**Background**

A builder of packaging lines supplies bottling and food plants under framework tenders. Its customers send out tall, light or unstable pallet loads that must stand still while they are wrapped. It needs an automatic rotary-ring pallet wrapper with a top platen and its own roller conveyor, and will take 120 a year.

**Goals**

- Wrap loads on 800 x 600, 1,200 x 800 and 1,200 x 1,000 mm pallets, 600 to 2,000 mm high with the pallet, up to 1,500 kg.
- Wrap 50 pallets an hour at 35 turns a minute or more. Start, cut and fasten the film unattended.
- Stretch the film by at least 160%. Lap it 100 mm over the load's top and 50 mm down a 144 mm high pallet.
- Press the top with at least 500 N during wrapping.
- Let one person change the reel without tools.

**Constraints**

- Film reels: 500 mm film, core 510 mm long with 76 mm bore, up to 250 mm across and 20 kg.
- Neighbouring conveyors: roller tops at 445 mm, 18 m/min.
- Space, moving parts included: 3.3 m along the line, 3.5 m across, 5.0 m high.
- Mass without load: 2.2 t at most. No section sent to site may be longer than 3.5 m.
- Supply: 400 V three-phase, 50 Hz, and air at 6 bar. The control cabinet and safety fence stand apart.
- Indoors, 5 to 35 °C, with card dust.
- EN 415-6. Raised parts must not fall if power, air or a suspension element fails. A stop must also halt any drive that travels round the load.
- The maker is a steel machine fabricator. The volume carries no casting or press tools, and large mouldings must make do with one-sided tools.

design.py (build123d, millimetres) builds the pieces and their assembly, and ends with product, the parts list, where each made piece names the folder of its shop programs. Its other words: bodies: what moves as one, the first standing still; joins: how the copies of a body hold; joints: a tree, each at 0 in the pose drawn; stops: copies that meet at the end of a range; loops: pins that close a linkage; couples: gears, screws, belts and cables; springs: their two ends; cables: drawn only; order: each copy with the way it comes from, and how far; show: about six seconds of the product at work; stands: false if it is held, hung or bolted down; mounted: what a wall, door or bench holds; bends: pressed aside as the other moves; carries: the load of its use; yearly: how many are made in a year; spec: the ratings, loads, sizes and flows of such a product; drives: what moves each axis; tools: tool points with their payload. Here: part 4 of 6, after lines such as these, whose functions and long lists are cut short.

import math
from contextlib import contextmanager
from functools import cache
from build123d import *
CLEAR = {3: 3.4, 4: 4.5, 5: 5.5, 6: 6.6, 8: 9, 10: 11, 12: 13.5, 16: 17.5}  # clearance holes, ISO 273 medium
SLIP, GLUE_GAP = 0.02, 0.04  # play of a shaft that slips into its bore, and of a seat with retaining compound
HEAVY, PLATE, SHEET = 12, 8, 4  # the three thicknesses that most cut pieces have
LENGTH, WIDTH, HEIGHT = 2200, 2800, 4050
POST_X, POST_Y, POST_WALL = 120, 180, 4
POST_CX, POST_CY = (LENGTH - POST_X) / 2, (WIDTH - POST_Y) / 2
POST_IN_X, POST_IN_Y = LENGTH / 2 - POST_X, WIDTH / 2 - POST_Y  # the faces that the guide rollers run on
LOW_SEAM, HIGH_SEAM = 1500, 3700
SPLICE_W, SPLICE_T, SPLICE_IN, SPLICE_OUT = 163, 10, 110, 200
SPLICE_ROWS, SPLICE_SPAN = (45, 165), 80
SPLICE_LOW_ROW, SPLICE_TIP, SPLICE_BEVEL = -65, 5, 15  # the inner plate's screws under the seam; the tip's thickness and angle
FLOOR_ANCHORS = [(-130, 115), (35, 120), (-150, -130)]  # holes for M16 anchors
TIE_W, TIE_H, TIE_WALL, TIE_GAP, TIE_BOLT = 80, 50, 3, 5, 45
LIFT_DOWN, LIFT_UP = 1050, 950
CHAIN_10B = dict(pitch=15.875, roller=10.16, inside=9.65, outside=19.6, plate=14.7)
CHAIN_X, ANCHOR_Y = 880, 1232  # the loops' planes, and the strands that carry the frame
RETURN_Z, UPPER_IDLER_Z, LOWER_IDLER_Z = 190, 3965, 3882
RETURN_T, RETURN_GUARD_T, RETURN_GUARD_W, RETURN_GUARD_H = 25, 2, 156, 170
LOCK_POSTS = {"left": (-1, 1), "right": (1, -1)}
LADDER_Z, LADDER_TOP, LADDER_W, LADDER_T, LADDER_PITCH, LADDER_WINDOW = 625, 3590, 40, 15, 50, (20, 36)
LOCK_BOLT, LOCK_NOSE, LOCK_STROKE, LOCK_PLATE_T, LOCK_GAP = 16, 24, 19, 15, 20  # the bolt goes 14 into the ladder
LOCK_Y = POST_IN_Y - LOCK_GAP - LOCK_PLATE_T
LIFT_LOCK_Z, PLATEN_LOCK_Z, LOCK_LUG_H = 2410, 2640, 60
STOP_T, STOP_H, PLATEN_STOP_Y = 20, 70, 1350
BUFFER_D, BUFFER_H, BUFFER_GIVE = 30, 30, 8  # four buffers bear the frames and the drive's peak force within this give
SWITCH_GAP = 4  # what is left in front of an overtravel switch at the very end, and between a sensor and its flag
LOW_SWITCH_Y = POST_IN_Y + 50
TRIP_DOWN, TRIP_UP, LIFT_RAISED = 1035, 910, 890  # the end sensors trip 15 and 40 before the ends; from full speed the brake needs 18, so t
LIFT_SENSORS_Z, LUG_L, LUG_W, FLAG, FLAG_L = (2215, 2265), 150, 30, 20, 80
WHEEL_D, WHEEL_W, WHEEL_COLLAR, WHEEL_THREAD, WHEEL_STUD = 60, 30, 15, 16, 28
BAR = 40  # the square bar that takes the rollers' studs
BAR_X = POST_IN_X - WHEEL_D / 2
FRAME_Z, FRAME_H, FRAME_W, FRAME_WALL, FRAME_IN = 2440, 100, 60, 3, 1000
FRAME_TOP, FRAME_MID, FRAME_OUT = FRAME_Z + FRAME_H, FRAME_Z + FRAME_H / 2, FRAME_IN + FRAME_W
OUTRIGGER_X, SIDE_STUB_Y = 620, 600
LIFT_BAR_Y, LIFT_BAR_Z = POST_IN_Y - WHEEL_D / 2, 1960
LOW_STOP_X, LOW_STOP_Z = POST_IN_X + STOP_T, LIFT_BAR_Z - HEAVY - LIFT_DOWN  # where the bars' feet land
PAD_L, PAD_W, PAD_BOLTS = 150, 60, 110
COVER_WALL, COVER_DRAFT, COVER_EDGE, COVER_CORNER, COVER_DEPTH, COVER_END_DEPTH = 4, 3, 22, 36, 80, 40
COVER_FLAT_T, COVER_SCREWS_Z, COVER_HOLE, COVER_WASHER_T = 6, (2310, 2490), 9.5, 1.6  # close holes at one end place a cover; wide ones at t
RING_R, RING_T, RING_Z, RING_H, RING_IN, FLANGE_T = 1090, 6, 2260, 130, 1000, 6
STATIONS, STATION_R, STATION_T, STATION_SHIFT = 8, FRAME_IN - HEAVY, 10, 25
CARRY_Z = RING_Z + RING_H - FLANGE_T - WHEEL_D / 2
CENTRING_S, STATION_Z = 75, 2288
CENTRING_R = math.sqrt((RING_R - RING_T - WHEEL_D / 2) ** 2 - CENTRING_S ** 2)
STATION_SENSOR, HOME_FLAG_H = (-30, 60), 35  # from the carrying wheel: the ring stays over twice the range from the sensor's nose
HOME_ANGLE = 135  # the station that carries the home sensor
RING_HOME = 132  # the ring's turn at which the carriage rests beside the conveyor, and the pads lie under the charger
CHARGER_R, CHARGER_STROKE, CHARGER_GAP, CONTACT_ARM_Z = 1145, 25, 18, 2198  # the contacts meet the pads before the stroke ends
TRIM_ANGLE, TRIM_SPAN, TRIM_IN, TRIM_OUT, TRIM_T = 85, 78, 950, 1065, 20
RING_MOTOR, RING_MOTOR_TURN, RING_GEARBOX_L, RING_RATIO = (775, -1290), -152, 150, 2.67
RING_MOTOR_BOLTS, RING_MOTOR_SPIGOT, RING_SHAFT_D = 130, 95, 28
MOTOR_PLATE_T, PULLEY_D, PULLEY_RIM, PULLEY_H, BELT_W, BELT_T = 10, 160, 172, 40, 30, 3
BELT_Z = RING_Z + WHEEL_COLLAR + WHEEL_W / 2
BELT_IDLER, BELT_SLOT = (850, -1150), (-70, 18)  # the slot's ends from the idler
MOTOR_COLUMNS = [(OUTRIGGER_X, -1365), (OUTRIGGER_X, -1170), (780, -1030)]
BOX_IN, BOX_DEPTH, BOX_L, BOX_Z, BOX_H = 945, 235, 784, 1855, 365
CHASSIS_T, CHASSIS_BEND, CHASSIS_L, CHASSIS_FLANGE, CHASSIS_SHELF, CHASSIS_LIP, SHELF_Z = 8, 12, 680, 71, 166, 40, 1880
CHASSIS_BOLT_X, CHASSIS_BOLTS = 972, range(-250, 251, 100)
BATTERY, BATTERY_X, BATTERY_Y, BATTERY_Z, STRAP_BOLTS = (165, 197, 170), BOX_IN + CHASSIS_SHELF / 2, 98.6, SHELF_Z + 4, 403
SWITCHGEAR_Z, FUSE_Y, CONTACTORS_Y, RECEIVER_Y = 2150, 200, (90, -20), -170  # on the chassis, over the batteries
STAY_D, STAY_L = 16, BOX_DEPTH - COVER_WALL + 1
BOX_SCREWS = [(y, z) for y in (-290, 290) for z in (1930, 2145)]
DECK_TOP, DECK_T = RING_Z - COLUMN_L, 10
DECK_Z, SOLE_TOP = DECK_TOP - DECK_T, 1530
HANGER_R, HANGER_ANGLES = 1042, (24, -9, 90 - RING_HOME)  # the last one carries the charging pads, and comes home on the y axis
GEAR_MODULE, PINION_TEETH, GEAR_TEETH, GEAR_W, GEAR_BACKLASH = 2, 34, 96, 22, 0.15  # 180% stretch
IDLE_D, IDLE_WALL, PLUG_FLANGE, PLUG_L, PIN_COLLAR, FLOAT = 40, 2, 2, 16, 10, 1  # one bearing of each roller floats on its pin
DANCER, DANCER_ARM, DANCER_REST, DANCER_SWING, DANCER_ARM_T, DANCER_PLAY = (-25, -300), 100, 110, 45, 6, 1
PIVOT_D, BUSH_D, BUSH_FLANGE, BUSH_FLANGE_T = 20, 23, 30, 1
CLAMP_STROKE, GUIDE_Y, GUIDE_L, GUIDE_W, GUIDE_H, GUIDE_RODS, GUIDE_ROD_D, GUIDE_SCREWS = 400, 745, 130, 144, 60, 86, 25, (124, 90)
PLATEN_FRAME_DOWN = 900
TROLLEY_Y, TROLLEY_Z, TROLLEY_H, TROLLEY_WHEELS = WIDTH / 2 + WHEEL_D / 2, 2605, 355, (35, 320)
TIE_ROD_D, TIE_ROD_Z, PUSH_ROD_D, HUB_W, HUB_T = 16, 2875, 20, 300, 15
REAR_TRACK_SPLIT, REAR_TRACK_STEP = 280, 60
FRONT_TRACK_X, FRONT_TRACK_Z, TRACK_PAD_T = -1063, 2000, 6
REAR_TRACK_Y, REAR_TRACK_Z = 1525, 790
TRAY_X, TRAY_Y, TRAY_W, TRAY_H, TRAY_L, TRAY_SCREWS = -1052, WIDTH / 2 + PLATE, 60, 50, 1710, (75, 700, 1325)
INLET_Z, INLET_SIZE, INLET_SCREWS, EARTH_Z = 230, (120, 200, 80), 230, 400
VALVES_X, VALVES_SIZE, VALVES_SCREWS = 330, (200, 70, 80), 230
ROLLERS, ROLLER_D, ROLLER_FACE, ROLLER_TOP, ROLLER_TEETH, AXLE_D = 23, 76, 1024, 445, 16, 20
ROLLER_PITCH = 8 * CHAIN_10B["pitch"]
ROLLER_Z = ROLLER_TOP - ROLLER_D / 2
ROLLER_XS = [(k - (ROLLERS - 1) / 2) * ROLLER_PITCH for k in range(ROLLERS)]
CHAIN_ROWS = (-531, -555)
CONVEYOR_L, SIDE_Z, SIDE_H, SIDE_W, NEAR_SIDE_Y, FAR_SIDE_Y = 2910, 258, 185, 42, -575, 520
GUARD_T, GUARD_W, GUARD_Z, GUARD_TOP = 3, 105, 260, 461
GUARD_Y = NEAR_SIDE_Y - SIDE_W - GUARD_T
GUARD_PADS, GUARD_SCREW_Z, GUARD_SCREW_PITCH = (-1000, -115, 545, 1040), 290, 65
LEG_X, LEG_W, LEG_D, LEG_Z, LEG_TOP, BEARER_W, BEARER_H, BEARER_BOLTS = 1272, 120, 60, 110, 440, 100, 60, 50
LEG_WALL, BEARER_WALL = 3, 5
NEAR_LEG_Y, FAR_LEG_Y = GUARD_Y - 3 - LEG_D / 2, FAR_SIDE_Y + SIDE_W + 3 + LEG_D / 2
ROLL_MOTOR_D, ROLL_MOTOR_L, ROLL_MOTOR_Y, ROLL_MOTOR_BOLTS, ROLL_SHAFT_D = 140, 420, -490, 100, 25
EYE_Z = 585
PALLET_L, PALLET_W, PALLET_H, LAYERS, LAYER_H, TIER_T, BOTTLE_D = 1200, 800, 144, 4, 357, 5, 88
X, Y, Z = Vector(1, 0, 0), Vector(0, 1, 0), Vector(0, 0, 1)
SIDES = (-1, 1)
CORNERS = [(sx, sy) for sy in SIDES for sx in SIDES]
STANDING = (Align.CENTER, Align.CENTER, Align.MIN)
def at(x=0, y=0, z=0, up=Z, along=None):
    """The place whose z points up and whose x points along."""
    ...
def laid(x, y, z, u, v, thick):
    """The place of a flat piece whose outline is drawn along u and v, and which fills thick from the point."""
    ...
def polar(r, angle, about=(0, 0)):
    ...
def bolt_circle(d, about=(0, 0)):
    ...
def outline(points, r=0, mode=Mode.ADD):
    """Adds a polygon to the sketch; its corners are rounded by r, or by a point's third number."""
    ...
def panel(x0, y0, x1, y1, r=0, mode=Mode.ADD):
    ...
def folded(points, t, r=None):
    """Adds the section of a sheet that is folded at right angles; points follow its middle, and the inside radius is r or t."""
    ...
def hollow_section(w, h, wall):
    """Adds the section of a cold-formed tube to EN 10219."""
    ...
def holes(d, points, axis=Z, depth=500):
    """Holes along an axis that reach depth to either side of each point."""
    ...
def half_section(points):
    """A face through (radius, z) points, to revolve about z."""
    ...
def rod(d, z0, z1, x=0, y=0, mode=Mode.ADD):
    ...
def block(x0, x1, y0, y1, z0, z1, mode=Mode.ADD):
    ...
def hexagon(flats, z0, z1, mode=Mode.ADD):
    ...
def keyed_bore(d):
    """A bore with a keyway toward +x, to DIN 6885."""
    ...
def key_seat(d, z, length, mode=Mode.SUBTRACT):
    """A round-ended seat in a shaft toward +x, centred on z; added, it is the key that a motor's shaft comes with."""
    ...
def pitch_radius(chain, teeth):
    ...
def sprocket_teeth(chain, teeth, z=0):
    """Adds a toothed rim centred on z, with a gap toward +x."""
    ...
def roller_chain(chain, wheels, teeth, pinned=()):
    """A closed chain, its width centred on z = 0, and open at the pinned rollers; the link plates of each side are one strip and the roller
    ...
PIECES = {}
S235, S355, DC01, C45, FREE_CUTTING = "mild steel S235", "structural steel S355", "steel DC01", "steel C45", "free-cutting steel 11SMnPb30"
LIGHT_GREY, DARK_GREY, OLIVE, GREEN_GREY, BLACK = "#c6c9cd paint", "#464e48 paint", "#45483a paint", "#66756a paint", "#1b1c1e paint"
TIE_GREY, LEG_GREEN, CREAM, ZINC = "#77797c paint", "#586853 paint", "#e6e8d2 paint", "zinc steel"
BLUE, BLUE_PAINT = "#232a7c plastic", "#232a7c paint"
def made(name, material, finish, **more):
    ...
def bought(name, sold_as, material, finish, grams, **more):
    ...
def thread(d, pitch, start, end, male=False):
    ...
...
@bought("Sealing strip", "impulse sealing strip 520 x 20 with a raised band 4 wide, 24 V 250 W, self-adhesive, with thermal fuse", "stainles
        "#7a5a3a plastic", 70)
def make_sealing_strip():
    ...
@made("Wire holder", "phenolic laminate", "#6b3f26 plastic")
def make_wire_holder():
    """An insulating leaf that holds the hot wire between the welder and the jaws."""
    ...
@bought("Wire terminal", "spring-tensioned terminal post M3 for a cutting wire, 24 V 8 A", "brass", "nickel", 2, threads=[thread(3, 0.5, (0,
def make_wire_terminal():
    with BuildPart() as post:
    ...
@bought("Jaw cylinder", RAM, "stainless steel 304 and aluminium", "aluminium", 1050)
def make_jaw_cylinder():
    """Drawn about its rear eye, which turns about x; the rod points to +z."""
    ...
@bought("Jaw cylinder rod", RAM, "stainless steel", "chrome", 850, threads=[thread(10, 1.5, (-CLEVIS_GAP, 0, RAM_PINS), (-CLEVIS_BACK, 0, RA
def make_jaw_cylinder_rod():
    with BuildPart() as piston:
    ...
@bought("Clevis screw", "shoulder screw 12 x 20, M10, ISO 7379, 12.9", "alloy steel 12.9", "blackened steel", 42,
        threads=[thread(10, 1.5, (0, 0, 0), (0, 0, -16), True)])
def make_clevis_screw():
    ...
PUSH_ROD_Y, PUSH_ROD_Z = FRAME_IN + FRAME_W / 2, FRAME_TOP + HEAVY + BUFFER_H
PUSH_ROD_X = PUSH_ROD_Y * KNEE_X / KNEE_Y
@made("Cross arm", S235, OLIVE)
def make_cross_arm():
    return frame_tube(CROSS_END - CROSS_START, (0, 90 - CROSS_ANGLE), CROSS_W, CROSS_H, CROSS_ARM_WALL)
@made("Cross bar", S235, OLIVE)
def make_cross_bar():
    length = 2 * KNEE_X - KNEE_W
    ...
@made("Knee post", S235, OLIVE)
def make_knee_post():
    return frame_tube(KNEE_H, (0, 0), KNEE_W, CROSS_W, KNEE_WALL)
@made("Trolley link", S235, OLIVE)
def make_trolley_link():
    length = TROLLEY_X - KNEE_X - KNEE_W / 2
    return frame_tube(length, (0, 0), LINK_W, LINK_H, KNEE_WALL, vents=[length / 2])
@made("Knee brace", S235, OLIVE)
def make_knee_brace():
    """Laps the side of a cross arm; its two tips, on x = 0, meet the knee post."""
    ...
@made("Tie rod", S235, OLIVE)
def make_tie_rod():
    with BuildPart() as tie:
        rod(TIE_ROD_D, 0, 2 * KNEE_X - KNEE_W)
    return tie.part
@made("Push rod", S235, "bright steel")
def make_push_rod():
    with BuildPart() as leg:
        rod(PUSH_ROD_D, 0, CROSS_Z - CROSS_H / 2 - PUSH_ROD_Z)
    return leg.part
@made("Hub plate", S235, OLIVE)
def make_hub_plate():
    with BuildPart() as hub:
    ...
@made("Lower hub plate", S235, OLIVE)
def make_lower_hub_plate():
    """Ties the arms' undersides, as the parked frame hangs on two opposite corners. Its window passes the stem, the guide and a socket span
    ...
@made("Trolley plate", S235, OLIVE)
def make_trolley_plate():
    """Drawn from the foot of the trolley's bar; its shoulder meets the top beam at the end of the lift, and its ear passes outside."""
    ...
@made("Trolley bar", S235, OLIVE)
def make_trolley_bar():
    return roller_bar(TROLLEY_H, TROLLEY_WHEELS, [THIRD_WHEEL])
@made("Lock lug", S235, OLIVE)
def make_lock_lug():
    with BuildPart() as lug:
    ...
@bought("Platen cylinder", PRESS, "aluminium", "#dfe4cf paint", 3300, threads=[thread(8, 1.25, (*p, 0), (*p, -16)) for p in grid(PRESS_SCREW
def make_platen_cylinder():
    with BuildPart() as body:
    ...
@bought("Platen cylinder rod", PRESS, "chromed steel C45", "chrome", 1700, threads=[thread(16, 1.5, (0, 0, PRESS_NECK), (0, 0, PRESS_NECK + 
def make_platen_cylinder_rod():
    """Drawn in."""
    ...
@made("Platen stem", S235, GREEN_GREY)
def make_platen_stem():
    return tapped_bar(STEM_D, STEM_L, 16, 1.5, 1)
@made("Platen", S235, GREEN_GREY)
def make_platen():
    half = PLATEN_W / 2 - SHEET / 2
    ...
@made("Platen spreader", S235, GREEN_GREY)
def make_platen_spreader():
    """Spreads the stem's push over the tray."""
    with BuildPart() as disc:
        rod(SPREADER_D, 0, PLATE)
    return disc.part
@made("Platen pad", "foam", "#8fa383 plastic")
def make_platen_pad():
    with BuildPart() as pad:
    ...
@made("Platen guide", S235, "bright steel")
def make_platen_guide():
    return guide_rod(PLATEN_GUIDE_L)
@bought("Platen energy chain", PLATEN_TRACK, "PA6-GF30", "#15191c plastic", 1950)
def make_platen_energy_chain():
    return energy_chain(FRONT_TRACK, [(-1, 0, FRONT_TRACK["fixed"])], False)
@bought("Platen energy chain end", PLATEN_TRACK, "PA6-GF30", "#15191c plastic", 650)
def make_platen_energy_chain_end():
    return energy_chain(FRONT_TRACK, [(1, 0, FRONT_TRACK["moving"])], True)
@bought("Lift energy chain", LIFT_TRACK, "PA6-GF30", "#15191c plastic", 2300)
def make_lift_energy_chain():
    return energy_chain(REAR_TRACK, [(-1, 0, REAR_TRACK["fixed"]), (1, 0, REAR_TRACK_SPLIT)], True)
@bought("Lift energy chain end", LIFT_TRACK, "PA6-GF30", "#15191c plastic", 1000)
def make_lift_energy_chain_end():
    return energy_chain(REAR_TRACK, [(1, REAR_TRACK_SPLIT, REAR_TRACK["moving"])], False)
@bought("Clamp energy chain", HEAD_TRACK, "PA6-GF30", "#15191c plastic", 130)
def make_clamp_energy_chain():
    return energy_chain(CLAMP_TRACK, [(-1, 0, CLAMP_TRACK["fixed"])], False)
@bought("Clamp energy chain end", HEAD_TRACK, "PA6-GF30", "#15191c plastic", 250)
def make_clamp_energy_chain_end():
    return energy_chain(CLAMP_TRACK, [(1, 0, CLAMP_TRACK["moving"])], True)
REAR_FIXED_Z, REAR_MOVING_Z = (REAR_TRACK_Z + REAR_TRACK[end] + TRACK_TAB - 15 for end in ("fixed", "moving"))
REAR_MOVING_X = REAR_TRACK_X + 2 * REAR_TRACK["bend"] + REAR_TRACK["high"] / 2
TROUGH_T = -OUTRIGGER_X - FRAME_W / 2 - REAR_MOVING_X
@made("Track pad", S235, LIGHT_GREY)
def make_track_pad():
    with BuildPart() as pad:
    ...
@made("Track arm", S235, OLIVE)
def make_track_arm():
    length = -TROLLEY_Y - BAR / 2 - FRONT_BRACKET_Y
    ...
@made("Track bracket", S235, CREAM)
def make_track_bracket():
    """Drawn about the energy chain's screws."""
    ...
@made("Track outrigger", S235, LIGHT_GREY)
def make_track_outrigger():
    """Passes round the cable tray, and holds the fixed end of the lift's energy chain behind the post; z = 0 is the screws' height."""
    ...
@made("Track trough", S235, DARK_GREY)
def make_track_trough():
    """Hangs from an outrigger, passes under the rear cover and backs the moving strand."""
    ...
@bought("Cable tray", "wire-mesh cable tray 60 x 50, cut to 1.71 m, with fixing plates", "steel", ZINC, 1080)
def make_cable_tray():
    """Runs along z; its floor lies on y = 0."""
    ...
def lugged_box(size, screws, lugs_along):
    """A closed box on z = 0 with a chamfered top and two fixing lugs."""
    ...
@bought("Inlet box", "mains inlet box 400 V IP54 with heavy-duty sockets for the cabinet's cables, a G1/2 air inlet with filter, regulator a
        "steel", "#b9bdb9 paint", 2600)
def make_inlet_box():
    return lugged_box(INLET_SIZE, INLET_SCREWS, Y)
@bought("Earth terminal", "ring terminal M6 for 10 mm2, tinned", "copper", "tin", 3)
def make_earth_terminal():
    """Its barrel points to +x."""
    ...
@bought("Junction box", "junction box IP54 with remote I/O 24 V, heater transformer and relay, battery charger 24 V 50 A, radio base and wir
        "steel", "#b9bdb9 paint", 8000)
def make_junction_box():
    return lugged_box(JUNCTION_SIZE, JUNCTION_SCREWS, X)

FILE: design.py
@bought("Valve terminal", "valve terminal G1/8, 24 V DC: 7 solenoid valves 5/2, and one 5/3 with closed centre behind a regulator set to 2 bar", "aluminium", "anodised aluminium", 1500)
def make_valve_terminal():
    with BuildPart() as terminal:
        add(lugged_box(VALVES_SIZE, VALVES_SCREWS, X))
        with Locations((0, 0, VALVES_SIZE[2])):
            with GridLocations(22, 0, 7, 1):
                Box(2, 100, 50, mode=Mode.SUBTRACT)  # between the valves
    return terminal.part


# ---------------------------------------------------------------- conveyor
GUARD_SCREWS = [x + k * GUARD_SCREW_PITCH for x in GUARD_PADS for k in (-1, 0, 1)]
GUARD_EYE_X = GUARD_PADS[0] + GUARD_SCREW_PITCH
SIDE_BOLTS = [side * LEG_X + s * BEARER_BOLTS / 2 for side in SIDES for s in SIDES]
SIDE_BOLT_OUT = 27  # from a side's inner face
SIDE_BOLT_YS = (NEAR_SIDE_Y - SIDE_BOLT_OUT, FAR_SIDE_Y + SIDE_BOLT_OUT)
BEARER_FROM, BEARER_TO = NEAR_LEG_Y + LEG_D / 2, FAR_LEG_Y - LEG_D / 2
ROLL_MOTOR_Z = ROLLER_Z - ROLLER_PITCH


@made("Conveyor side", S235, "#4d5a50 paint")
def make_conveyor_side():
    """A channel that opens toward +x; y is up, and its back and underside lie on 0."""
    t = SHEET
    with BuildPart() as side:
        with BuildSketch():
            folded([(SIDE_W, t / 2), (t / 2, t / 2), (t / 2, SIDE_H - t / 2), (SIDE_W, SIDE_H - t / 2)], t)
        extrude(amount=CONVEYOR_L / 2, both=True)
        holes(CLEAR[10], [(0, ROLLER_Z - SIDE_Z, z) for z in ROLLER_XS], X, 10)
        holes(CLEAR[10], [(SIDE_BOLT_OUT, 0, z) for z in SIDE_BOLTS], Y, 10)
    return side.part


@made("Guard pad", S235, "#4d5a50 paint")
def make_guard_pad():
    with BuildPart() as pad:
        with BuildSketch():
            panel(-GUARD_SCREW_PITCH - 18, SIDE_Z + SHEET - GUARD_SCREW_Z, GUARD_SCREW_PITCH + 18, 18, 2)
        extrude(amount=PLATE)
        holes(8, [(k * GUARD_SCREW_PITCH, 0) for k in (-1, 0, 1)])
    return pad.part


@made("Chain guard", S235, "#454a48 paint")
def make_chain_guard():
    """An angle over the chains; its outer faces lie on x = 0 and y = 0."""
    t = GUARD_T
    with BuildPart() as guard:
        with BuildSketch():
            folded([(t / 2, GUARD_Z - GUARD_TOP), (t / 2, -t / 2), (GUARD_W, -t / 2)], t)
        extrude(amount=CONVEYOR_L / 2, both=True)
        holes(CLEAR[8], [(0, GUARD_SCREW_Z - GUARD_TOP, z) for z in GUARD_SCREWS], X, 10)
    return guard.part


@made("Guard end", S235, "#454a48 paint")
def make_guard_end():
    """Keeps fingers from the end sprockets."""
    with BuildPart() as end:
        with BuildSketch():
            outline([(0, GUARD_Z - GUARD_TOP), (GUARD_W, GUARD_Z - GUARD_TOP), (GUARD_W, 0), (0, 0, 2 * GUARD_T)], 3)
        extrude(amount=GUARD_T)
    return end.part


@made("Conveyor leg", S235, LEG_GREEN)
def make_conveyor_leg():
    with BuildPart() as leg:
        with BuildSketch():
            hollow_section(LEG_W, LEG_D, LEG_WALL)
        extrude(amount=LEG_TOP - LEG_Z)
    return leg.part


@made("Leg sole", S235, LEG_GREEN)
def make_leg_sole():
    with BuildPart() as sole:
        with BuildSketch():
            RectangleRounded(LEG_W, LEG_D, 6)
        extrude(amount=HEAVY)
        holes(16, [(0, 0)])
    return sole.part


@made("Conveyor bearer", S235, LEG_GREEN)
def make_conveyor_bearer():
    with BuildPart() as bearer:
        with BuildSketch():
            hollow_section(BEARER_W, BEARER_H, BEARER_WALL)
        extrude(amount=BEARER_TO - BEARER_FROM)
        holes(CLEAR[10], [(s * BEARER_BOLTS / 2, BEARER_H / 2, y - BEARER_FROM) for s in SIDES for y in SIDE_BOLT_YS], Y, 10)
    return bearer.part


@made("Nut plate", S235, LEG_GREEN)
def make_nut_plate():
    """Welded inside the end of a bearer, for the bolts of a side"""
    with BuildPart() as plate:
        with BuildSketch():
            RectangleRounded(BEARER_BOLTS + 26, 30, 4)
        extrude(amount=HEAVY)
        holes(10, [(s * BEARER_BOLTS / 2, 0) for s in SIDES])
    return plate.part


@bought("Levelling foot", "levelling foot M16 x 130, steel base 100", "steel", ZINC, 520, threads=[thread(16, 2, (0, 0, 25), (0, 0, 155), True)])
def make_levelling_foot():
    with BuildPart() as foot:
        revolve(half_section([(0, 0), (50, 0), (50, 4), (18, 12), (12, 18), (8, 18), (8, 155), (0, 155)]), Axis.Z)
        hexagon(19, 18, 25)
    return foot.part


CONVEYOR_ROLLER = "conveyor roller 76 x 1024, coated steel, twin sprocket 10B-1 of 16 teeth, sealed ball bearings, axle 20 tapped M10"
AXLE_L = FAR_SIDE_Y - NEAR_SIDE_Y


@bought("Conveyor roller", CONVEYOR_ROLLER, "steel", "#8fb09e paint", 6400)
def make_conveyor_roller():
    """z runs across the conveyor, from its middle."""
    with BuildPart() as roller:
        rod(ROLLER_D, -ROLLER_FACE / 2, ROLLER_FACE / 2)
        rod(50, CHAIN_ROWS[1] - 10, 0)
        for row in CHAIN_ROWS:
            sprocket_teeth(CHAIN_10B, ROLLER_TEETH, row)
        holes(AXLE_D + 0.06, [(0, 0)], depth=AXLE_L)
        rod(ROLLER_D - 6, 25 - ROLLER_FACE / 2, ROLLER_FACE / 2 - 25, mode=Mode.SUBTRACT)
    return roller.part


@bought("Conveyor axle", CONVEYOR_ROLLER, "steel", "steel", 2700,
        threads=[thread(10, 1.5, (0, 0, z), (0, 0, z + way * 20)) for z, way in ((NEAR_SIDE_Y, 1), (FAR_SIDE_Y, -1))])
def make_conveyor_axle():
    with BuildPart() as axle:
        rod(AXLE_D, NEAR_SIDE_Y, FAR_SIDE_Y)
        rod(26, NEAR_SIDE_Y, CHAIN_ROWS[1] - 10.05)
        rod(26, ROLLER_FACE / 2 + 0.05, FAR_SIDE_Y)
        holes(10, [(0, 0, NEAR_SIDE_Y), (0, 0, FAR_SIDE_Y)], depth=20)
    return axle.part

ROLLER_WHEELS = [(x, 0, pitch_radius(CHAIN_10B, ROLLER_TEETH)) for x in (0, ROLLER_PITCH)]


@bought("Conveyor chain", "roller chain 10B-1, simplex, 32 pitches", "steel", "#45443f paint", 480)
def make_conveyor_chain():
    return roller_chain(CHAIN_10B, ROLLER_WHEELS, (ROLLER_TEETH, ROLLER_TEETH))


@made("Conveyor motor plate", S235, LEG_GREEN)
def make_conveyor_motor_plate():
    """Drawn about the motor's axis; its notch sits on the bearer."""
    side, top = LEG_X + BEARER_W / 2 - ROLLER_XS[-1], SIDE_Z - ROLL_MOTOR_Z
    with BuildPart() as plate:
        with BuildSketch():
            outline([(side, -66, 0), (56, -66), (56, 66), (side - 30, 66), (side - 70, top + 20), (side - 70, top, 0), (side, top, 0)], 10)
        extrude(amount=PLATE)
        holes(70.4, [(0, 0)])
        holes(CLEAR[8], bolt_circle(ROLL_MOTOR_BOLTS))
    return plate.part


ROLL_GEARMOTOR = "inline helical gearbox 19:1 with motor 0.55 kW 400 V, 75 rpm, 66 N m, shaft 25"
ROLL_SPROCKET_Z = ROLL_MOTOR_Y - CHAIN_ROWS[0]


@bought("Conveyor gearmotor", ROLL_GEARMOTOR, "aluminium", GREEN_GREY, 13000,
        threads=[thread(8, 1.25, (*p, 0), (*p, -16)) for p in bolt_circle(ROLL_MOTOR_BOLTS)])
def make_conveyor_gearmotor():
    r, low = ROLL_MOTOR_D / 2, -ROLL_MOTOR_L
    with BuildPart() as motor:
        revolve(half_section([(0, low), (r - 10, low), (r, low + 10), (r, low + 80), (r - 8, low + 80), (r - 8, -150), (r, -150), (r, -20), (r - 10, 0),
                (35, 0), (35, 3), (15.03, 3), (15.03, -39.95), (50, -39.95), (50, -70.05), (0, -70.05)]), Axis.Z)
        with Locations((0, 0, (low - 70) / 2)):
            with PolarLocations(r - 5, 18):
                Box(9.6, 3, -low - 230)  # fins
        block(-100, -55, -40, 40, -290, -200)  # terminal box
        holes(8, bolt_circle(ROLL_MOTOR_BOLTS), depth=16)
    return motor.part


@bought("Conveyor gearmotor shaft", ROLL_GEARMOTOR, "steel", "steel", 2000,
        threads=[thread(8, 1.25, (0, 0, ROLL_SPROCKET_Z + 4), (0, 0, ROLL_SPROCKET_Z - 16))])
def make_conveyor_gearmotor_shaft():
    with BuildPart() as shaft:
        rod(98, -70, -40)
        rod(30, -40, ROLL_SPROCKET_Z - 25)
        rod(ROLL_SHAFT_D - 0.02, 0, ROLL_SPROCKET_Z + 4)
        key_seat(ROLL_SHAFT_D, ROLL_SPROCKET_Z - 10, 25, Mode.ADD)
        holes(8, [(0, 0, ROLL_SPROCKET_Z + 4)], depth=20)
    return shaft.part


@bought("Conveyor sprocket", "sprocket 10B-1, 16 teeth, bore 25, keyway 8", C45, "steel", 640)
def make_conveyor_sprocket():
    with BuildPart() as sprocket:
        sprocket_teeth(CHAIN_10B, ROLLER_TEETH)
        rod(56, -25, 5)
        keyed_bore(ROLL_SHAFT_D)
    return sprocket.part


@made("Photocell post", S235, LEG_GREEN)
def make_photocell_post():
    """Stands on the side of a leg; drawn from the leg's top."""
    with BuildPart() as post:
        with BuildSketch():
            panel(-22, -108, 22, EYE_Z + 30 - LEG_TOP, 5)
        extrude(amount=TRACK_PAD_T)
    return post.part


EYE_SHIFT, EYE_POST_X, EYE_PLATE_Y = 55, -LEG_X - LEG_W / 2, NEAR_LEG_Y - 22
EYE_X = EYE_POST_X - TRACK_PAD_T / 2 + EYE_SHIFT


@made("Photocell plate", S235, LEG_GREEN)
def make_photocell_plate():
    with BuildPart() as plate:
        with BuildSketch():
            RectangleRounded(185, 62, 10)
        extrude(amount=TRACK_PAD_T)
        holes(12, [(EYE_SHIFT, 0)])
    return plate.part


@bought("Pallet photocell", "diffuse photocell M12, 24 V, 1 m range", "brass", "nickel", 30, threads=BARREL_THREAD)
def make_pallet_photocell():
    return sensor_barrel(PALLET_EYE_REACH)


# ---------------------------------------------------------------- the load
@bought("Pallet", "Euro pallet 1200 x 800 x 144, EN 13698-1", "pine", "#b98f45 paint", 25000, prop=True)
def make_pallet():
    board, runners = 22, [(-PALLET_W / 2 + 50, 100), (0, 145), (PALLET_W / 2 - 50, 100)]
    with BuildPart() as pallet:
        for y, w in runners:
            block(-PALLET_L / 2, PALLET_L / 2, y - w / 2, y + w / 2, 0, board)
        for x in (-(PALLET_L - 145) / 2, 0, (PALLET_L - 145) / 2):
            for y, w in runners:
                block(x - 72.5, x + 72.5, y - w / 2, y + w / 2, board, PALLET_H - 2 * board)
            block(x - 72.5, x + 72.5, -PALLET_W / 2, PALLET_W / 2, PALLET_H - 2 * board, PALLET_H - board)
        for y, w in ((-327.5, 145), (-164, 100), (0, 145), (164, 100), (327.5, 145)):
            block(-PALLET_L / 2, PALLET_L / 2, y - w / 2, y + w / 2, PALLET_H - board, PALLET_H)
    return pallet.part


def bottle_block(inset):
    """The outer row of bottles round a plain core, less inset all round"""
    nx, ny, pitch = 13, 9, (PALLET_L / 13 - 0.5, PALLET_W / 9 - 0.5)
    rim = [((i - (nx - 1) / 2) * pitch[0], (j - (ny - 1) / 2) * pitch[1]) for i in range(nx) for j in range(ny) if i in (0, nx - 1) or j in (0, ny - 1)]
    r, neck, top = BOTTLE_D / 2 - 1 - inset, 17 - inset, LAYER_H - inset
    with BuildPart(mode=Mode.PRIVATE) as bottle:
        revolve(half_section([(0, inset), (r, inset), (r, 0.66 * LAYER_H), (neck, 0.9 * LAYER_H), (neck, top), (0, top)]), Axis.Z)
    with BuildPart() as body:
        with Locations((0, 0, inset)):
            Box((nx - 1) * pitch[0] + 12 - 2 * inset, (ny - 1) * pitch[1] + 12 - 2 * inset, top - inset, align=STANDING)
        with Locations(*rim):
            add(bottle.part)
    return body.part


@bought("Bottle layer", "layer of 117 PET bottles of 1.5 l in shrink film, without their contents", "PET", "#e4e5e2 plastic", 5200, prop=True)
def make_bottle_layer():
    with BuildPart() as layer:
        add(bottle_block(0))
        add(bottle_block(1), mode=Mode.SUBTRACT)
    return layer.part


@bought("Tier sheet", "corrugated tier sheet 1200 x 800", "card", "#b89a78 paint", 600, prop=True)
def make_tier_sheet():
    with BuildPart() as sheet:
        with BuildSketch():
            RectangleRounded(PALLET_L, PALLET_W, 30)
        extrude(amount=TIER_T)
    return sheet.part


# ---------------------------------------------------------------- putting it together
PLACES, BODIES, JOINS, JOINTS, STOPS, LOOPS, COUPLES, DRIVES, SPRINGS, BUMPS = {}, {"portal": []}, [], [], [], [], [], [], [], []
STEPS, ON, FRAMES = [[]], ["portal"], [Location()]  # the group, the body and the frame that are being worked on
STANDARDS = {"Hex bolt": "ISO4017", "Cap screw": "ISO4762", "Button screw": "ISO7380", "Sunk screw": "ISO10642", "Set screw": "ISO4026", "Nut": "ISO4032",
        "Lock nut": "ISO7040", "Plain washer": "ISO7089"}


@contextmanager
def pushed(stack, item):
    stack.append(item)
    yield item
    stack.pop()


def on(body):
    return pushed(ON, body)


def within(place):
    return pushed(FRAMES, FRAMES[-1] * place)


def point(*p):
    return [round(v, 4) for v in (FRAMES[-1] * Location(Vector(*p))).position]


def way(v):
    return [round(a - b, 6) for a, b in zip((FRAMES[-1] * Location(v)).position, FRAMES[-1].position)]


def upright(x, y, z, normal):
    """The place of a piece that is drawn with y up."""
    return at(x, y, z, normal, Z.cross(normal))


def turned(angle, u=X, v=Y):
    return u * math.cos(math.radians(angle)) + v * math.sin(math.radians(angle))


def put(name, place, body=None):
    """Adds a copy of a piece, and gives the copy's name."""
    PLACES.setdefault(name, []).append(FRAMES[-1] * place)
    copy = f"{name}-{len(PLACES[name])}"
    BODIES.setdefault(body or ON[-1], []).append(copy)
    return copy


def step(copies, side, travel=30):
    """The next step of the order: the copies come from that side, or back along a list of moves."""
    how = {"path": [way(move) for move in side]} if isinstance(side, list) else {"from": way(side), "travel": travel}
    STEPS[-1].append({"put": list(copies), **(how if any("put" in s for s in STEPS[-1]) else {})})
    return copies


def fit(name, place, side=Z, travel=30, body=None, **joined):
    """Puts a copy in by a step of its own, and joins it: weld=[...], glue=[...], press=[...]."""
    copy = put(name, place, body)
    step([copy], side, travel)
    JOINS.extend([copy, other, how] for how, others in joined.items() for other in others)
    return copy


def threaded(name, places, how="threaded"):
    copies = [put(name, place) for place in places]
    STEPS[-1].extend({"put": [copy], "in_place": how} for copy in copies)
    return copies


@contextmanager
def group(name, side, travel):
    """What is built aside first, and then comes in as one."""
    with pushed(STEPS, []) as steps:
        yield
    STEPS[-1].append({"group": name, "steps": steps})
    step(["@" + name], side, travel)

def screws(kind, d, length, points, head, *way_out, finish=ZINC, spare=2):
    """Screws whose heads bear at the points and look toward head; way_out: the moves that lead on from there into the open."""
    name = f"{kind} M{d}x{length}"
    PIECES[name] = {"bought": f"{STANDARDS[kind]} M{d}x{length}", "finish": finish}
    return step([put(name, at(*p, up=head)) for p in points], [head * (length + spare), *way_out])


def nuts(d, points, side, travel, *way_out, kind="Nut"):
    PIECES[f"{kind} M{d}"] = {"bought": f"{STANDARDS[kind]} M{d}", "finish": ZINC}
    return step([put(f"{kind} M{d}", at(*p, up=side)) for p in points], [side * travel, *way_out])


def washer_bolts(d, length, points, head, *way_out):
    """Hexagon bolts on plain washers that lie at the points."""
    name = f"Plain washer M{d}"
    PIECES[name] = {"bought": f"{STANDARDS['Plain washer']} M{d}", "finish": ZINC}
    step([put(name, at(*p, up=head)) for p in points], [head * 5, *way_out])
    screws("Hex bolt", d, length, [Vector(p) + head * PLAIN_WASHERS[d][2] for p in points], head, *way_out)


def end_screw(d, p, head):
    """Washer and bolt in the end of a shaft."""
    fit(f"Washer {d}", at(*p, up=head), head, 5)
    screws("Hex bolt", d, 20, [Vector(p) + head * END_WASHER_T], head)


def cover_screws(length, points, head):
    step([put("Cover washer", at(*p, up=head)) for p in points], head, 5)
    screws("Button screw", 6, length, [Vector(p) + head * COVER_WASHER_T for p in points], head, finish=BLUE_PAINT)


def bearing_unit(name, place, body, side, travel):
    """A flanged ball bearing; gives its housing."""
    return step([put(f"{name} housing", place), put(f"{name} insert", place, body)], side, travel)[0]


def lock_insert(unit, place, body):
    """The set screw that locks a bearing on its shaft, once the housing is bolted."""
    with on(body), within(place):
        screws("Set screw", 6, 6, [(0, unit["bore"] / 2 - SLIP / 2 + 6, insert_screw_z(unit))], Y)


def joint(kind, name, p, axis, limits=None, moves=None, **more):
    """A joint on the present body; the body that it moves has its name."""
    JOINTS.append({"name": name, "type": kind, "on": ON[-1], "moves": moves or name, "at": point(*p), "axis": way(axis),
            **({"range": list(limits)} if limits else {}), **more})
    return moves or name


def follows(follower, driver, copies, **how):
    COUPLES.append({"follows": follower, "drive": driver, "between": list(copies), **how})


def driven(name, by, rated, speed, **more):
    DRIVES.append({"joint": name, "by": list(by), "rated": round(rated, 1), "peak": round(more.pop("peak", rated), 1), "speed": round(speed), **more})


def track_roller(p, axis):
    stud = put("Track roller stud", at(*p, up=axis))
    tyre = put("Track roller tyre", at(*p, up=axis), joint("hinge", f"wheel {stud.split('-')[1]}", Vector(p) + axis * (WHEEL_COLLAR + WHEEL_W / 2), axis))
    return step([stud, tyre], axis, WHEEL_STUD + 2)


def motor(name, place, rotor):
    return [put(f"{name} motor {part}", place, rotor if part == "rotor" else None) for part in ("frame", "rotor", "brake", "cowl")]


MOTOR_NM, MOTOR_DEG_S, GEAR_EFFICIENCY = 14.7, 1430 * 6, 0.945  # 2.2 kW, four poles


TRAY_FEET = (LADDER_Z, LADDER_Z + TRAY_L)
TRAY_FIXINGS = [(TRAY_X, z + h) for z in TRAY_FEET for h in TRAY_SCREWS]
INLET_FIXINGS = [(-POST_CX, INLET_Z + s * INLET_SCREWS / 2) for s in SIDES]
LOW_SWITCH_Z, HIGH_SWITCH_Z = LOW_STOP_Z - SWITCH_GAP, PLATEN_LOCK_Z + LOCK_LUG_H / 2 + LIFT_UP + SWITCH_GAP
SWITCH_PADS = {"lower": upright(-POST_IN_X, LOW_SWITCH_Y, LOW_SWITCH_Z, X), "middle": at(-POST_CX, POST_IN_Y, HIGH_SWITCH_Z, -Y, -X)}  # under a bar's foot; over a lock lug


LIFT_SENSOR_Y = LIFT_BAR_Y - BAR / 2 + LUG_L - LUG_W / 2
FLAGS_Z = {"lower": LIFT_SENSORS_Z[0] - TRIP_DOWN - FLAG_L, "middle": LIFT_SENSORS_Z[1] + TRIP_UP}
LIFT_SENSORS = [*[at(-BAR_X + BAR / 2, LIFT_SENSOR_Y, z, X, Y) for z in LIFT_SENSORS_Z],  # the two ends; the third finds a parked platen frame's push rod
        at(PUSH_ROD_D / 2 + SWITCH_GAP + LIFT_REACH - PLATE - PUSH_ROD_X, PUSH_ROD_Y, FRAME_TOP + LUG_L - LUG_W / 2, X, Z)]
HEIGHT_EYE = at(-BAR_X, -LIFT_BAR_Y, LIFT_BAR_Z - HEAVY - LUG_L + LUG_W / 2, Vector(BAR_X, LIFT_BAR_Y).normalized(), -Z)
HEIGHT_EYE_FACE = PLATE + SENSOR_NUT + HEIGHT_EYE_REACH


def build_posts(name, z, seam):
    """Four lengths of post, each with its splice and what else is fixed to it."""
    for sx, sy in CORNERS:
        x, y, wall = sx * POST_CX, sy * POST_CY, POST_X / 2 - POST_WALL - SPLICE_T
        with group(f"{name} post {sx:+} {sy:+}", Z, SPLICE_OUT + 10):
            tube = fit(f"{name.title()} post", at(x, y, z, Z, X * sx))
            if name == "lower":
                fit("Foot plate", laid(x, y, 0, X * sx, Y * sy, Z * HEAVY), -Z, weld=[tube])
                fit("Return plate", laid(sx * POST_IN_X, sy * ANCHOR_Y, RETURN_Z, Y * sy, Z, X * -sx * RETURN_T), X * -sx, weld=[tube])
                seat = at(sx * LOW_STOP_X, sy * (POST_IN_Y - BAR / 2), LOW_STOP_Z + BUFFER_GIVE - BUFFER_H, Z, Y)
                stop = fit("Frame stop", seat * Pos(0, 0, -HEAVY - STOP_H), Y * -sy, weld=[tube])
                fit("Buffer pad", seat * Pos(0, 0, -HEAVY), Y * -sy, weld=[stop, tube])
            else:
                fit("Frame stop", at(sx * POST_IN_X, sy * PLATEN_STOP_Y, TROLLEY_Z + 5 - PLATEN_FRAME_DOWN - STOP_T / 2, X * -sx), X * -sx, weld=[tube])
            if (sx, sy) in LOCK_POSTS.values():
                fit("Lower ladder" if name == "lower" else "Upper ladder", laid(x, sy * POST_IN_Y, max(z, LADDER_Z), Z, X, Y * -sy * LADDER_T), Y * -sy,
                        weld=[tube])
            if (sx, sy) == (-1, 1):
                weld_cable_post(name, tube, z, seam)
            fit("Splice plate", upright(x + sx * wall, y, seam, X * sx), Z, SPLICE_IN + 10, weld=[tube])
            fit("Fish plate", upright(x - sx * wall, y, seam, X * -sx), Z, SPLICE_IN + 10)
            screws("Button screw", 10, 16, [(sx * POST_IN_X, y + s * SPLICE_SPAN / 2, seam + SPLICE_LOW_ROW) for s in SIDES], X * -sx)
            if name == "lower":
                BUMPS.append([fit("Buffer", seat, Z, 12), f"Bar foot-{CORNERS.index((sx, sy)) + 1}"])


def weld_cable_post(name, tube, z0, z1):
    """The rear left post carries the electrics; the earth's pad is left bare."""
    for x, z in (*INLET_FIXINGS, (-POST_CX, EARTH_Z), *TRAY_FIXINGS):
        if z0 < z < z1:
            fit("Post pad", at(x, WIDTH / 2, z, Y), Y, weld=[tube])
    with within(SWITCH_PADS[name]):
        fit("Switch pad", at(), weld=[tube])
    fit("Switch flag", at(FLAG / 2 - POST_IN_X, LIFT_SENSOR_Y, FLAGS_Z[name]), X, weld=[tube])
    if name == "middle":
        fit("Track outrigger", at(REAR_TRACK_STEP - LENGTH / 2, REAR_TRACK_Y, REAR_FIXED_Z), -X, 200, weld=[tube])


def splice_screws(seam):
    for sx in SIDES:
        for x, head, rows in ((LENGTH / 2, X * sx, SPLICE_ROWS), (POST_IN_X, X * -sx, SPLICE_ROWS[:1])):
            screws("Button screw", 10, 16, [(sx * x, sy * POST_CY + s * SPLICE_SPAN / 2, seam + z) for s, sy in CORNERS for z in rows], head)


def build_base():
    build_posts("lower", HEAVY, LOW_SEAM)
    z = HEAVY + TIE_H / 2
    for s in SIDES:
        fit("End tie", upright(0, s * POST_CY, z, X), Y * s, 200)
        fit("Side tie", upright(s * POST_CX, 0, z, Y), X * s, 150)
    ends = [(sx * (POST_IN_X - TIE_BOLT), sy * POST_CY) for sx, sy in CORNERS] + [(sx * POST_CX, sy * (POST_IN_Y - TIE_BOLT)) for sx, sy in CORNERS]
    step([put("Tie sleeve", at(*p, HEAVY + TIE_WALL)) for p in ends], Z, TIE_H)
    screws("Hex bolt", 10, 60, [(*p, HEAVY + TIE_H) for p in ends], Z)
    step([put("Floor anchor", at(sx * (POST_CX + x), sy * (POST_CY + y))) for sx, sy in CORNERS for x, y in FLOOR_ANCHORS], Z, HEAVY + 5)


def build_conveyor():
    with group("conveyor", Z, LOW_SEAM + SPLICE_OUT):
        with group("near side", Z, 0):
            near = fit("Conveyor side", upright(0, NEAR_SIDE_Y, SIDE_Z, -X))
            for x in GUARD_PADS:
                fit("Guard pad", laid(x, NEAR_SIDE_Y - SIDE_W, GUARD_SCREW_Z, X, Z, Y * PLATE), -Y, weld=[near])
        for sx in SIDES:
            with group(f"trestle {sx:+}", -Z, 220):
                bearer = fit("Conveyor bearer", upright(sx * LEG_X, BEARER_FROM, SIDE_Z - BEARER_H / 2, Y))
                for sy, y in zip(SIDES, SIDE_BOLT_YS):
                    fit("Nut plate", at(sx * LEG_X, y, SIDE_Z - BEARER_WALL - HEAVY), Y * sy, 40, weld=[bearer])
                for sy, y in zip(SIDES, (NEAR_LEG_Y, FAR_LEG_Y)):
                    leg = fit("Conveyor leg", at(sx * LEG_X, y, LEG_Z, Z, X * -sx), Y * sy, weld=[bearer])
                    fit("Leg sole", at(sx * LEG_X, y, LEG_Z - HEAVY), -Z, weld=[leg])
                    if (sx, sy) == (-1, -1):
                        post = fit("Photocell post", laid(EYE_POST_X, y, LEG_TOP, Y, Z, -X * TRACK_PAD_T), -X, weld=[leg])
                        fit("Photocell plate", laid(EYE_POST_X - TRACK_PAD_T / 2, EYE_PLATE_Y, EYE_Z, X, Z, -Y * TRACK_PAD_T), -Y, weld=[post])
                    with group(f"foot {sx:+} {sy:+}", -Z, 70):
                        fit("Levelling foot", at(sx * LEG_X, y))
                        nuts(16, [(sx * LEG_X, y, LEG_Z - HEAVY - NUT_HEIGHTS[16])], Z, 80)
                if sx > 0:
                    fit("Conveyor motor plate", laid(ROLLER_XS[-1], ROLL_MOTOR_Y, ROLL_MOTOR_Z, X, Z, -Y * PLATE), X, 100, weld=[bearer])
        fit("Conveyor side", upright(0, FAR_SIDE_Y, SIDE_Z, X), Z, 220)
        for sx, sy in CORNERS:
            screws("Hex bolt", 10, 20, [(sx * LEG_X + s * BEARER_BOLTS / 2, SIDE_BOLT_YS[sy > 0], SIDE_Z + SHEET) for s in SIDES], Z, X * sx * 250)

        x, shaft = ROLLER_XS[-1], at(ROLLER_XS[-1], ROLL_MOTOR_Y, ROLL_MOTOR_Z, -Y, Z)
        joint("hinge", "conveyor", (x, ROLL_MOTOR_Y, ROLL_MOTOR_Z), Y)
        gearmotor = step([put("Conveyor gearmotor", shaft), put("Conveyor gearmotor shaft", shaft, "conveyor")], Y, 60)
        driven("conveyor", gearmotor, 66, 75 * 6, peak=130)
        screws("Hex bolt", 8, 20, [(a, ROLL_MOTOR_Y - PLATE, b) for a, b in bolt_circle(ROLL_MOTOR_BOLTS, (x, ROLL_MOTOR_Z))], -Y)
        with on("conveyor"), within(shaft):
            wheel = fit("Conveyor sprocket", at(z=ROLL_SPROCKET_Z), Z, 32)
            end_screw(8, (0, 0, ROLL_SPROCKET_Z + 5), Z)

        driver = "conveyor"
        for k, x in enumerate(reversed(ROLLER_XS)):
            place, name = at(x, 0, ROLLER_Z, Y), joint("hinge", f"roller {k + 1}", (x, 0, ROLLER_Z), Y)
            _, roller = step([put("Conveyor axle", place), put("Conveyor roller", place, name)], Z, 100)
            follows(name, driver, (roller, wheel), belt=f"Conveyor chain-{k + 1}")
            driver, wheel = name, roller
        for y, head in ((NEAR_SIDE_Y - SHEET, -Y), (FAR_SIDE_Y + SHEET, Y)):
            screws("Hex bolt", 10, 20, [(x, y, ROLLER_Z) for x in ROLLER_XS], head)
        threaded("Conveyor chain", [at(ROLLER_XS[-1], CHAIN_ROWS[0], ROLL_MOTOR_Z, Y, Z),
                *[at(x, CHAIN_ROWS[(k + 1) % 2], ROLLER_Z, Y) for k, x in enumerate(ROLLER_XS[-2::-1])]])
        with group("chain guard", Z, 220):
            guard = fit("Chain guard", upright(0, GUARD_Y, GUARD_TOP, X))
            for s in SIDES:
                fit("Guard end", laid(s * CONVEYOR_L / 2, GUARD_Y, GUARD_TOP, Y, Z, X * s * GUARD_T), X * s, weld=[guard])
        screws("Hex bolt", 8, 12, [(x, GUARD_Y, GUARD_SCREW_Z) for x in GUARD_SCREWS if x != GUARD_EYE_X], -Y)
        fit("Eye bolt", at(GUARD_EYE_X, GUARD_Y, GUARD_SCREW_Z, -Y, Z), -Y, 15)
        fit("Pallet photocell", at(EYE_X, EYE_PLATE_Y - TRACK_PAD_T + PALLET_EYE_REACH, EYE_Z, Y), -Y, 40)


UNLOCKED = {"left platen lock": -LOCK_STROKE, "right platen lock": -LOCK_STROKE}
RAISED = dict.fromkeys(("platen frame", "lift"), LIFT_RAISED)  # the lifting frame carries the platen frame up, and the load can pass
LOAD_TOP = ROLLER_TOP + PALLET_H + LAYERS * (LAYER_H + TIER_T) - TIER_T
LOAD_AWAY = (CONVEYOR_L + PALLET_L) / 2  # on the next conveyor of the line


def build_load():
    with on(joint("slide", "load", (0, 0, ROLLER_TOP), X, (0, LOAD_AWAY), loose=True, after=UNLOCKED | RAISED)):
        below, z = fit("Pallet", at(z=ROLLER_TOP), Z, 100), ROLLER_TOP + PALLET_H
        for name, high in ([("Bottle layer", LAYER_H), ("Tier sheet", TIER_T)] * LAYERS)[:-1]:
            below, z = fit(name, at(z=z), Z, 50, rests=[below]), z + high


def weld_lifting_frame():
    middle = FRAME_IN + FRAME_W / 2
    left = fit("Side member", upright(-middle, -LOCK_Y, FRAME_MID, Y))
    ends = [fit("End member", at(s * FRAME_IN, s * middle, FRAME_MID, X * -s, Y * s), Z, 110, weld=[left]) for s in SIDES]
    sides = [left, fit("Side member", upright(middle, LOCK_Y, FRAME_MID, -Y), X, weld=ends)]
    members = dict(zip((180, 0, 270, 90), sides + ends))
    for angle in range(45, 360, 90):
        with within(Rot(0, 0, angle)):
            members[angle] = fit("Corner member", upright(middle, CORNER_MEMBER_L / 2, FRAME_MID, -Y), Z, 110,
                    weld=[members[angle - 45], members[(angle + 45) % 360]])
    for angle, member in members.items():
        with within(Rot(0, 0, angle)):
            fit("Bolting pad", upright(FRAME_IN - HEAVY, STATION_SHIFT, FRAME_MID, X), -X, weld=[member])
    holders, bars, feet = {}, {}, {}
    for sx, sy in CORNERS:
        side, end = sides[sx > 0], ends[sy > 0]
        holders[sx, sy] = fit("Outrigger", upright(sx * OUTRIGGER_X, sy * FRAME_OUT, FRAME_MID, Y * sy), Y * sy, weld=[end])
        fit("Cover flat", upright(sx * OUTRIGGER_X, sy * OUTRIGGER_END, FRAME_Z, Y * sy), Y * sy, weld=[holders[sx, sy]])
        stub = fit("Side stub", upright(sx * FRAME_OUT, sy * SIDE_STUB_Y, FRAME_MID, X * sx), X * sx, weld=[side])
        fit("Cover flat", upright(sx * SIDE_STUB_END, sy * SIDE_STUB_Y, FRAME_Z, X * sx), X * sx, weld=[stub])
        plate = fit("Lock plate", laid(sx * POST_CX, sy * LOCK_Y, LIFT_LOCK_Z, X * sx, Z, Y * sy * LOCK_PLATE_T), Y * sy, weld=[side])
        bar = bars[sx, sy] = fit("Roller bar", at(sx * BAR_X, sy * LIFT_BAR_Y, LIFT_BAR_Z), X * -sx, weld=[plate])
        feet[sx, sy] = fit("Bar foot", laid(sx * BAR_X, sy * LIFT_BAR_Y, LIFT_BAR_Z, X * sx, Y * sy, -Z * HEAVY), -Z, weld=[bar])
        fit("Anchor plate", laid(sx * CHAIN_X, sy * ANCHOR_Y, FRAME_TOP, X * sx, Y * sy, Z * HEAVY), weld=[side, bar])
        fit("Landing pad", at(sx * PUSH_ROD_X, sy * PUSH_ROD_Y, FRAME_TOP), weld=[end])
    for place, holder in zip(LIFT_SENSORS, (bars[-1, 1], bars[-1, 1], ends[1])):
        fit("Sensor lug", place, X, weld=[holder])
    fit("Sensor lug", HEIGHT_EYE, -Z, weld=[feet[-1, -1]])
    for p, holder in zip(MOTOR_COLUMNS, (holders[1, -1], holders[1, -1], ends[0])):
        fit("Column", at(*p, RING_Z), -Z, weld=[holder])
    fit("Track trough", laid(REAR_MOVING_X, REAR_TRACK_Y, REAR_MOVING_Z, Y, Z, X * TROUGH_T), -X, weld=[holders[-1, 1]])
    fit("Clamp shelf", at(0, GUIDE_Y + GUIDE_L / 2, FRAME_TOP), weld=[ends[1]])
    fit("Charger plate", upright(CHARGER_W / 2, CHARGER_R, CHARGER_TOP, X), Y, weld=[ends[1]])
    for x in REAR_FITTINGS:
        fit("Frame pad", at(x, FRAME_OUT, FRAME_MID, Y), Y, weld=[ends[1]])


def weld_ring():
    band, top = fit("Ring band", at(z=RING_Z)), RING_Z + RING_H
    halves = [band, fit("Ring band", at(0, 0, RING_Z, Z, -X), -Y, weld=[band])]
    beside = lambda angle: list(dict.fromkeys(halves[int((angle + s * 30) % 360 // 180)] for s in SIDES))
    lower = [fit("Ring flange", at(0, 0, RING_Z, Z, turned(angle)), -Z, weld=beside(angle)) for angle in range(0, 360, 90)]
    upper = [fit("Ring flange", at(0, 0, top - FLANGE_T, Z, turned(angle)), weld=beside(angle)) for angle in range(20, 360, 90)]
    with within(Rot(0, 0, HOME_ANGLE - RING_HOME)):
        fit("Home flag", upright(RING_IN + 20, STATION_SENSOR[0] - 20, top + HOME_FLAG_H / 2, Y), weld=[upper[0]])
    for p, angle in zip(HANGERS, HANGER_ANGLES):
        pad = fit("Hanger pad", at(*p, RING_Z - HEAVY, Z, turned(angle)), -Z, weld=[lower[0]])
        column = fit("Column", at(*p, DECK_TOP), -Z, weld=[pad, lower[0]])
    fit("Ballast", at(0, 0, CHASSIS_TOP, Z, -X), -Z, weld=[lower[2], *halves])
    fit("Trim weight", at(0, 0, RING_Z - TRIM_T, Z, turned(TRIM_ANGLE)), -Z, weld=[lower[1]])
    with within(Rot(0, 0, HANGER_ANGLES[-1])):
        fit("Contact arm", at(HANGER_R, 0, CONTACT_ARM_Z), -Z, CONTACT_ARM_Z - DECK_TOP + 10, weld=[column])
        with within(Pos(CHARGER_R, 0, CONTACT_ARM_Z + PLATE)):
            fit("Charging pads", at())
            screws("Cap screw", 6, 12, [(*p, 6) for p in CHARGE_PLATE_SCREWS], Z)
    return band


def build_stations():
    """Each wheel is set by the hexagon of its eccentric sleeve, and a nut locks its stud."""
    face = STATION_R - STATION_T
    for angle in range(0, 360, 360 // STATIONS):
        with within(Rot(0, 0, angle)):
            with group(f"station {angle}", -X, 400):
                plate = fit("Station plate", upright(face, 0, CARRY_Z, X))
                fit("Station foot", at(CENTRING_R, CENTRING_S, STATION_Z), X, weld=[plate])
                track_roller((STATION_R, 0, CARRY_Z), X)
                nuts(WHEEL_THREAD, [(face, 0, CARRY_Z)], -X, 20)
                track_roller((CENTRING_R, CENTRING_S, STATION_Z + HEAVY), Z)
                nuts(WHEEL_THREAD, [(CENTRING_R, CENTRING_S, STATION_Z)], -Z, 20)
                if angle == HOME_ANGLE:
                    fit("Home sensor", at(face + HOME_REACH, STATION_SENSOR[0], CARRY_Z + STATION_SENSOR[1], X), -X, 40)
            screws("Hex bolt", 10, 20, [(face, STATION_SHIFT + s * PAD_BOLTS / 2, FRAME_MID) for s in SIDES], -X, -X * 300)


def build_ring_drive(band):
    under, ratio = RING_Z - MOTOR_PLATE_T, RING_WHEELS[0][2] / RING_WHEELS[1][2] * RING_RATIO
    with group("ring drive", -Z, 110):
        fit("Motor plate", at(*RING_MOTOR, under))
        with within(Pos(*RING_MOTOR, under)):
            joint("hinge", "ring pulley", (0, 0, 0), Z)
            joint("hinge", "ring rotor", (0, 0, -RING_GEARBOX_L), Z)
            parts = motor("Ring", at(0, 0, -RING_GEARBOX_L, Z, turned(RING_MOTOR_TURN)), "ring rotor")
            *_, output = step([*parts, put("Ring gear case", at()), put("Ring gear output", at(), "ring pulley")], -Z, 70)
            screws("Hex bolt", 8, 20, [(*p, MOTOR_PLATE_T) for p in bolt_circle(RING_MOTOR_BOLTS)], Z)
            with on("ring pulley"):
                pulley = fit("Ring pulley", at(z=PULLEY_SEAT), Z, PULLEY_H + 2)
                end_screw(10, (0, 0, PULLEY_SEAT + PULLEY_H), Z)
        track_roller((*BELT_IDLER, RING_Z), Z)
        nuts(WHEEL_THREAD, [(*BELT_IDLER, under)], -Z, 25)
    screws("Hex bolt", 12, 30, [(*p, under) for p in MOTOR_COLUMNS], -Z)
    belt, = threaded("Ring belt", [at(z=BELT_Z)], "wound")
    follows("ring pulley", "ring", (pulley, band), belt=belt)
    follows("ring rotor", "ring pulley", (parts[1], output), ratio=-RING_RATIO, unit=True)
    driven("ring", parts[:2], MOTOR_NM * ratio * GEAR_EFFICIENCY, MOTOR_DEG_S / ratio, peak=2 * MOTOR_NM * ratio * GEAR_EFFICIENCY, brake=True)


def build_charger():
    place = at(0, CHARGER_R, CHARGER_TOP, Z, Y)
    name = joint("slide", "charger", (0, CHARGER_R, CHARGER_TOP - 50), -Z, (0, CHARGER_STROKE))
    unit = step([put("Charger body", place), put("Charger contacts", place, name)], Y, 80)
    screws("Cap screw", 6, 50, [(-CHARGER_W / 2, CHARGER_R + y, CHARGER_TOP + z) for y, z in CHARGER_SCREWS], -X)
    driven(name, unit, 150, 100)


def build_battery_box():
    face = -(BOX_IN + STAY_L + COVER_WALL)
    with group("battery box", -Z, 30):
        chassis = fit("Battery chassis", upright(-BOX_IN, 0, SHELF_Z, Y))
        for y, z in BOX_SCREWS:
            fit("Cover stay", at(face + COVER_WALL, y, z, X), -X, weld=[chassis])
        fit("Battery mat", at(-BATTERY_X, 0, SHELF_Z), [Z * (CHASSIS_LIP + 2), -X * 200], glue=[chassis])
    screws("Hex bolt", 10, 25, [(-CHASSIS_BOLT_X, y, CHASSIS_TOP - CHASSIS_T) for y in CHASSIS_BOLTS], -Z)
    for name, y, _ in SWITCHGEAR:
        fit(name, upright(-BOX_IN, y, SWITCHGEAR_Z, -X), -X, 200)
    screws("Cap screw", 6, 12, [(-BOX_IN - SHEET, y, SWITCHGEAR_Z) for y in SWITCHGEAR_HOLES], -X, -X * 200)
    for s in SIDES:
        fit("Battery", at(-BATTERY_X, s * BATTERY_Y, BATTERY_Z, Z, -X), [Z * (CHASSIS_LIP + 2), -X * 200])
    fit("Battery strap", at(-BATTERY_X, 0, BATTERY_Z + BATTERY[2], Z, Y), -X, 130)
    screws("Hex bolt", 8, 200, [(-BATTERY_X, s * STRAP_BOLTS / 2, SHELF_Z - CHASSIS_T) for s in SIDES], -Z)
    fit("Battery cover", upright(face + BOX_DEPTH, 0, BOX_Z + BOX_H / 2, -X), -X, BOX_DEPTH + 5)
    cover_screws(16, [(face, y, z) for y, z in BOX_SCREWS], -X)


def roller_end(plug_name, tube, body, p, top):
    """Plug, ball bearing and pin in one end of a roller; p is where the pin meets its plate. The roller hangs on its top bearing, and the lower one floats."""
    with within(at(*p, up=-Z if top else Z)):
        seat = at(z=PIN_COLLAR + (0 if top else FLOAT))
        plug = fit(plug_name, seat, -Z, PLUG_L, body, glue=[tube])
        inner, outer = step([put("Bearing inner ring", seat), put("Bearing outer ring", seat, body)], -Z, 10)
        JOINS.append([outer, plug, "glue"])
        fit("Roller pin", at(), -Z, 12, glue=[inner] if top else [])


def idle_roller(name, tube_name, p, z, length, side, travel):
    body = joint("hinge", name, (*p, z + length / 2), Z)
    with group(name, side, travel):
        tube = fit(tube_name, at(*p, z + PIN_COLLAR + FLOAT + PLUG_FLANGE), body=body)
        roller_end("Idle plug", tube, body, (*p, z), top=False)
        roller_end("Idle plug", tube, body, (*p, z + length), top=True)


def build_dancer():
    low, tip = SOLE_TOP + BUSH_FLANGE_T, polar(DANCER_ARM, DANCER_REST, DANCER)
    high = low + DANCER_ARM_T + DANCER_L
    with on(joint("hinge", "dancer", (*DANCER, DECK_Z), Z, (-DANCER_SWING, 0))), group("dancer", Z, 20):
        pivot = fit("Dancer rod", at(*DANCER, SOLE_TOP - PLATE))
        for z, side in ((low, -Z), (high, Z)):
            fit("Dancer arm", at(*DANCER, z, Z, turned(DANCER_REST)), side, 40, weld=[pivot])
        idle_roller("dancer roller", "Dancer tube", tip, low + DANCER_ARM_T, DANCER_L, turned(DANCER_REST), 50)
        stop, = screws("Cap screw", 8, 25, [(*tip, low)], -Z)
        screws("Cap screw", 8, 25, [(*tip, high + DANCER_ARM_T)], Z)
    STOPS.extend({"joint": "dancer", "at": angle, "between": [stop, "Carriage sole-1"]} for angle in (-DANCER_SWING, 0))


STRETCH_KEYS = {"stretch": HTD_PHASES[0], "slow roller": 180 / GEAR_TEETH + 90 - (HTD_PHASES[0] + 90) * PINION_TEETH / GEAR_TEETH}  # so that belt and teeth mesh
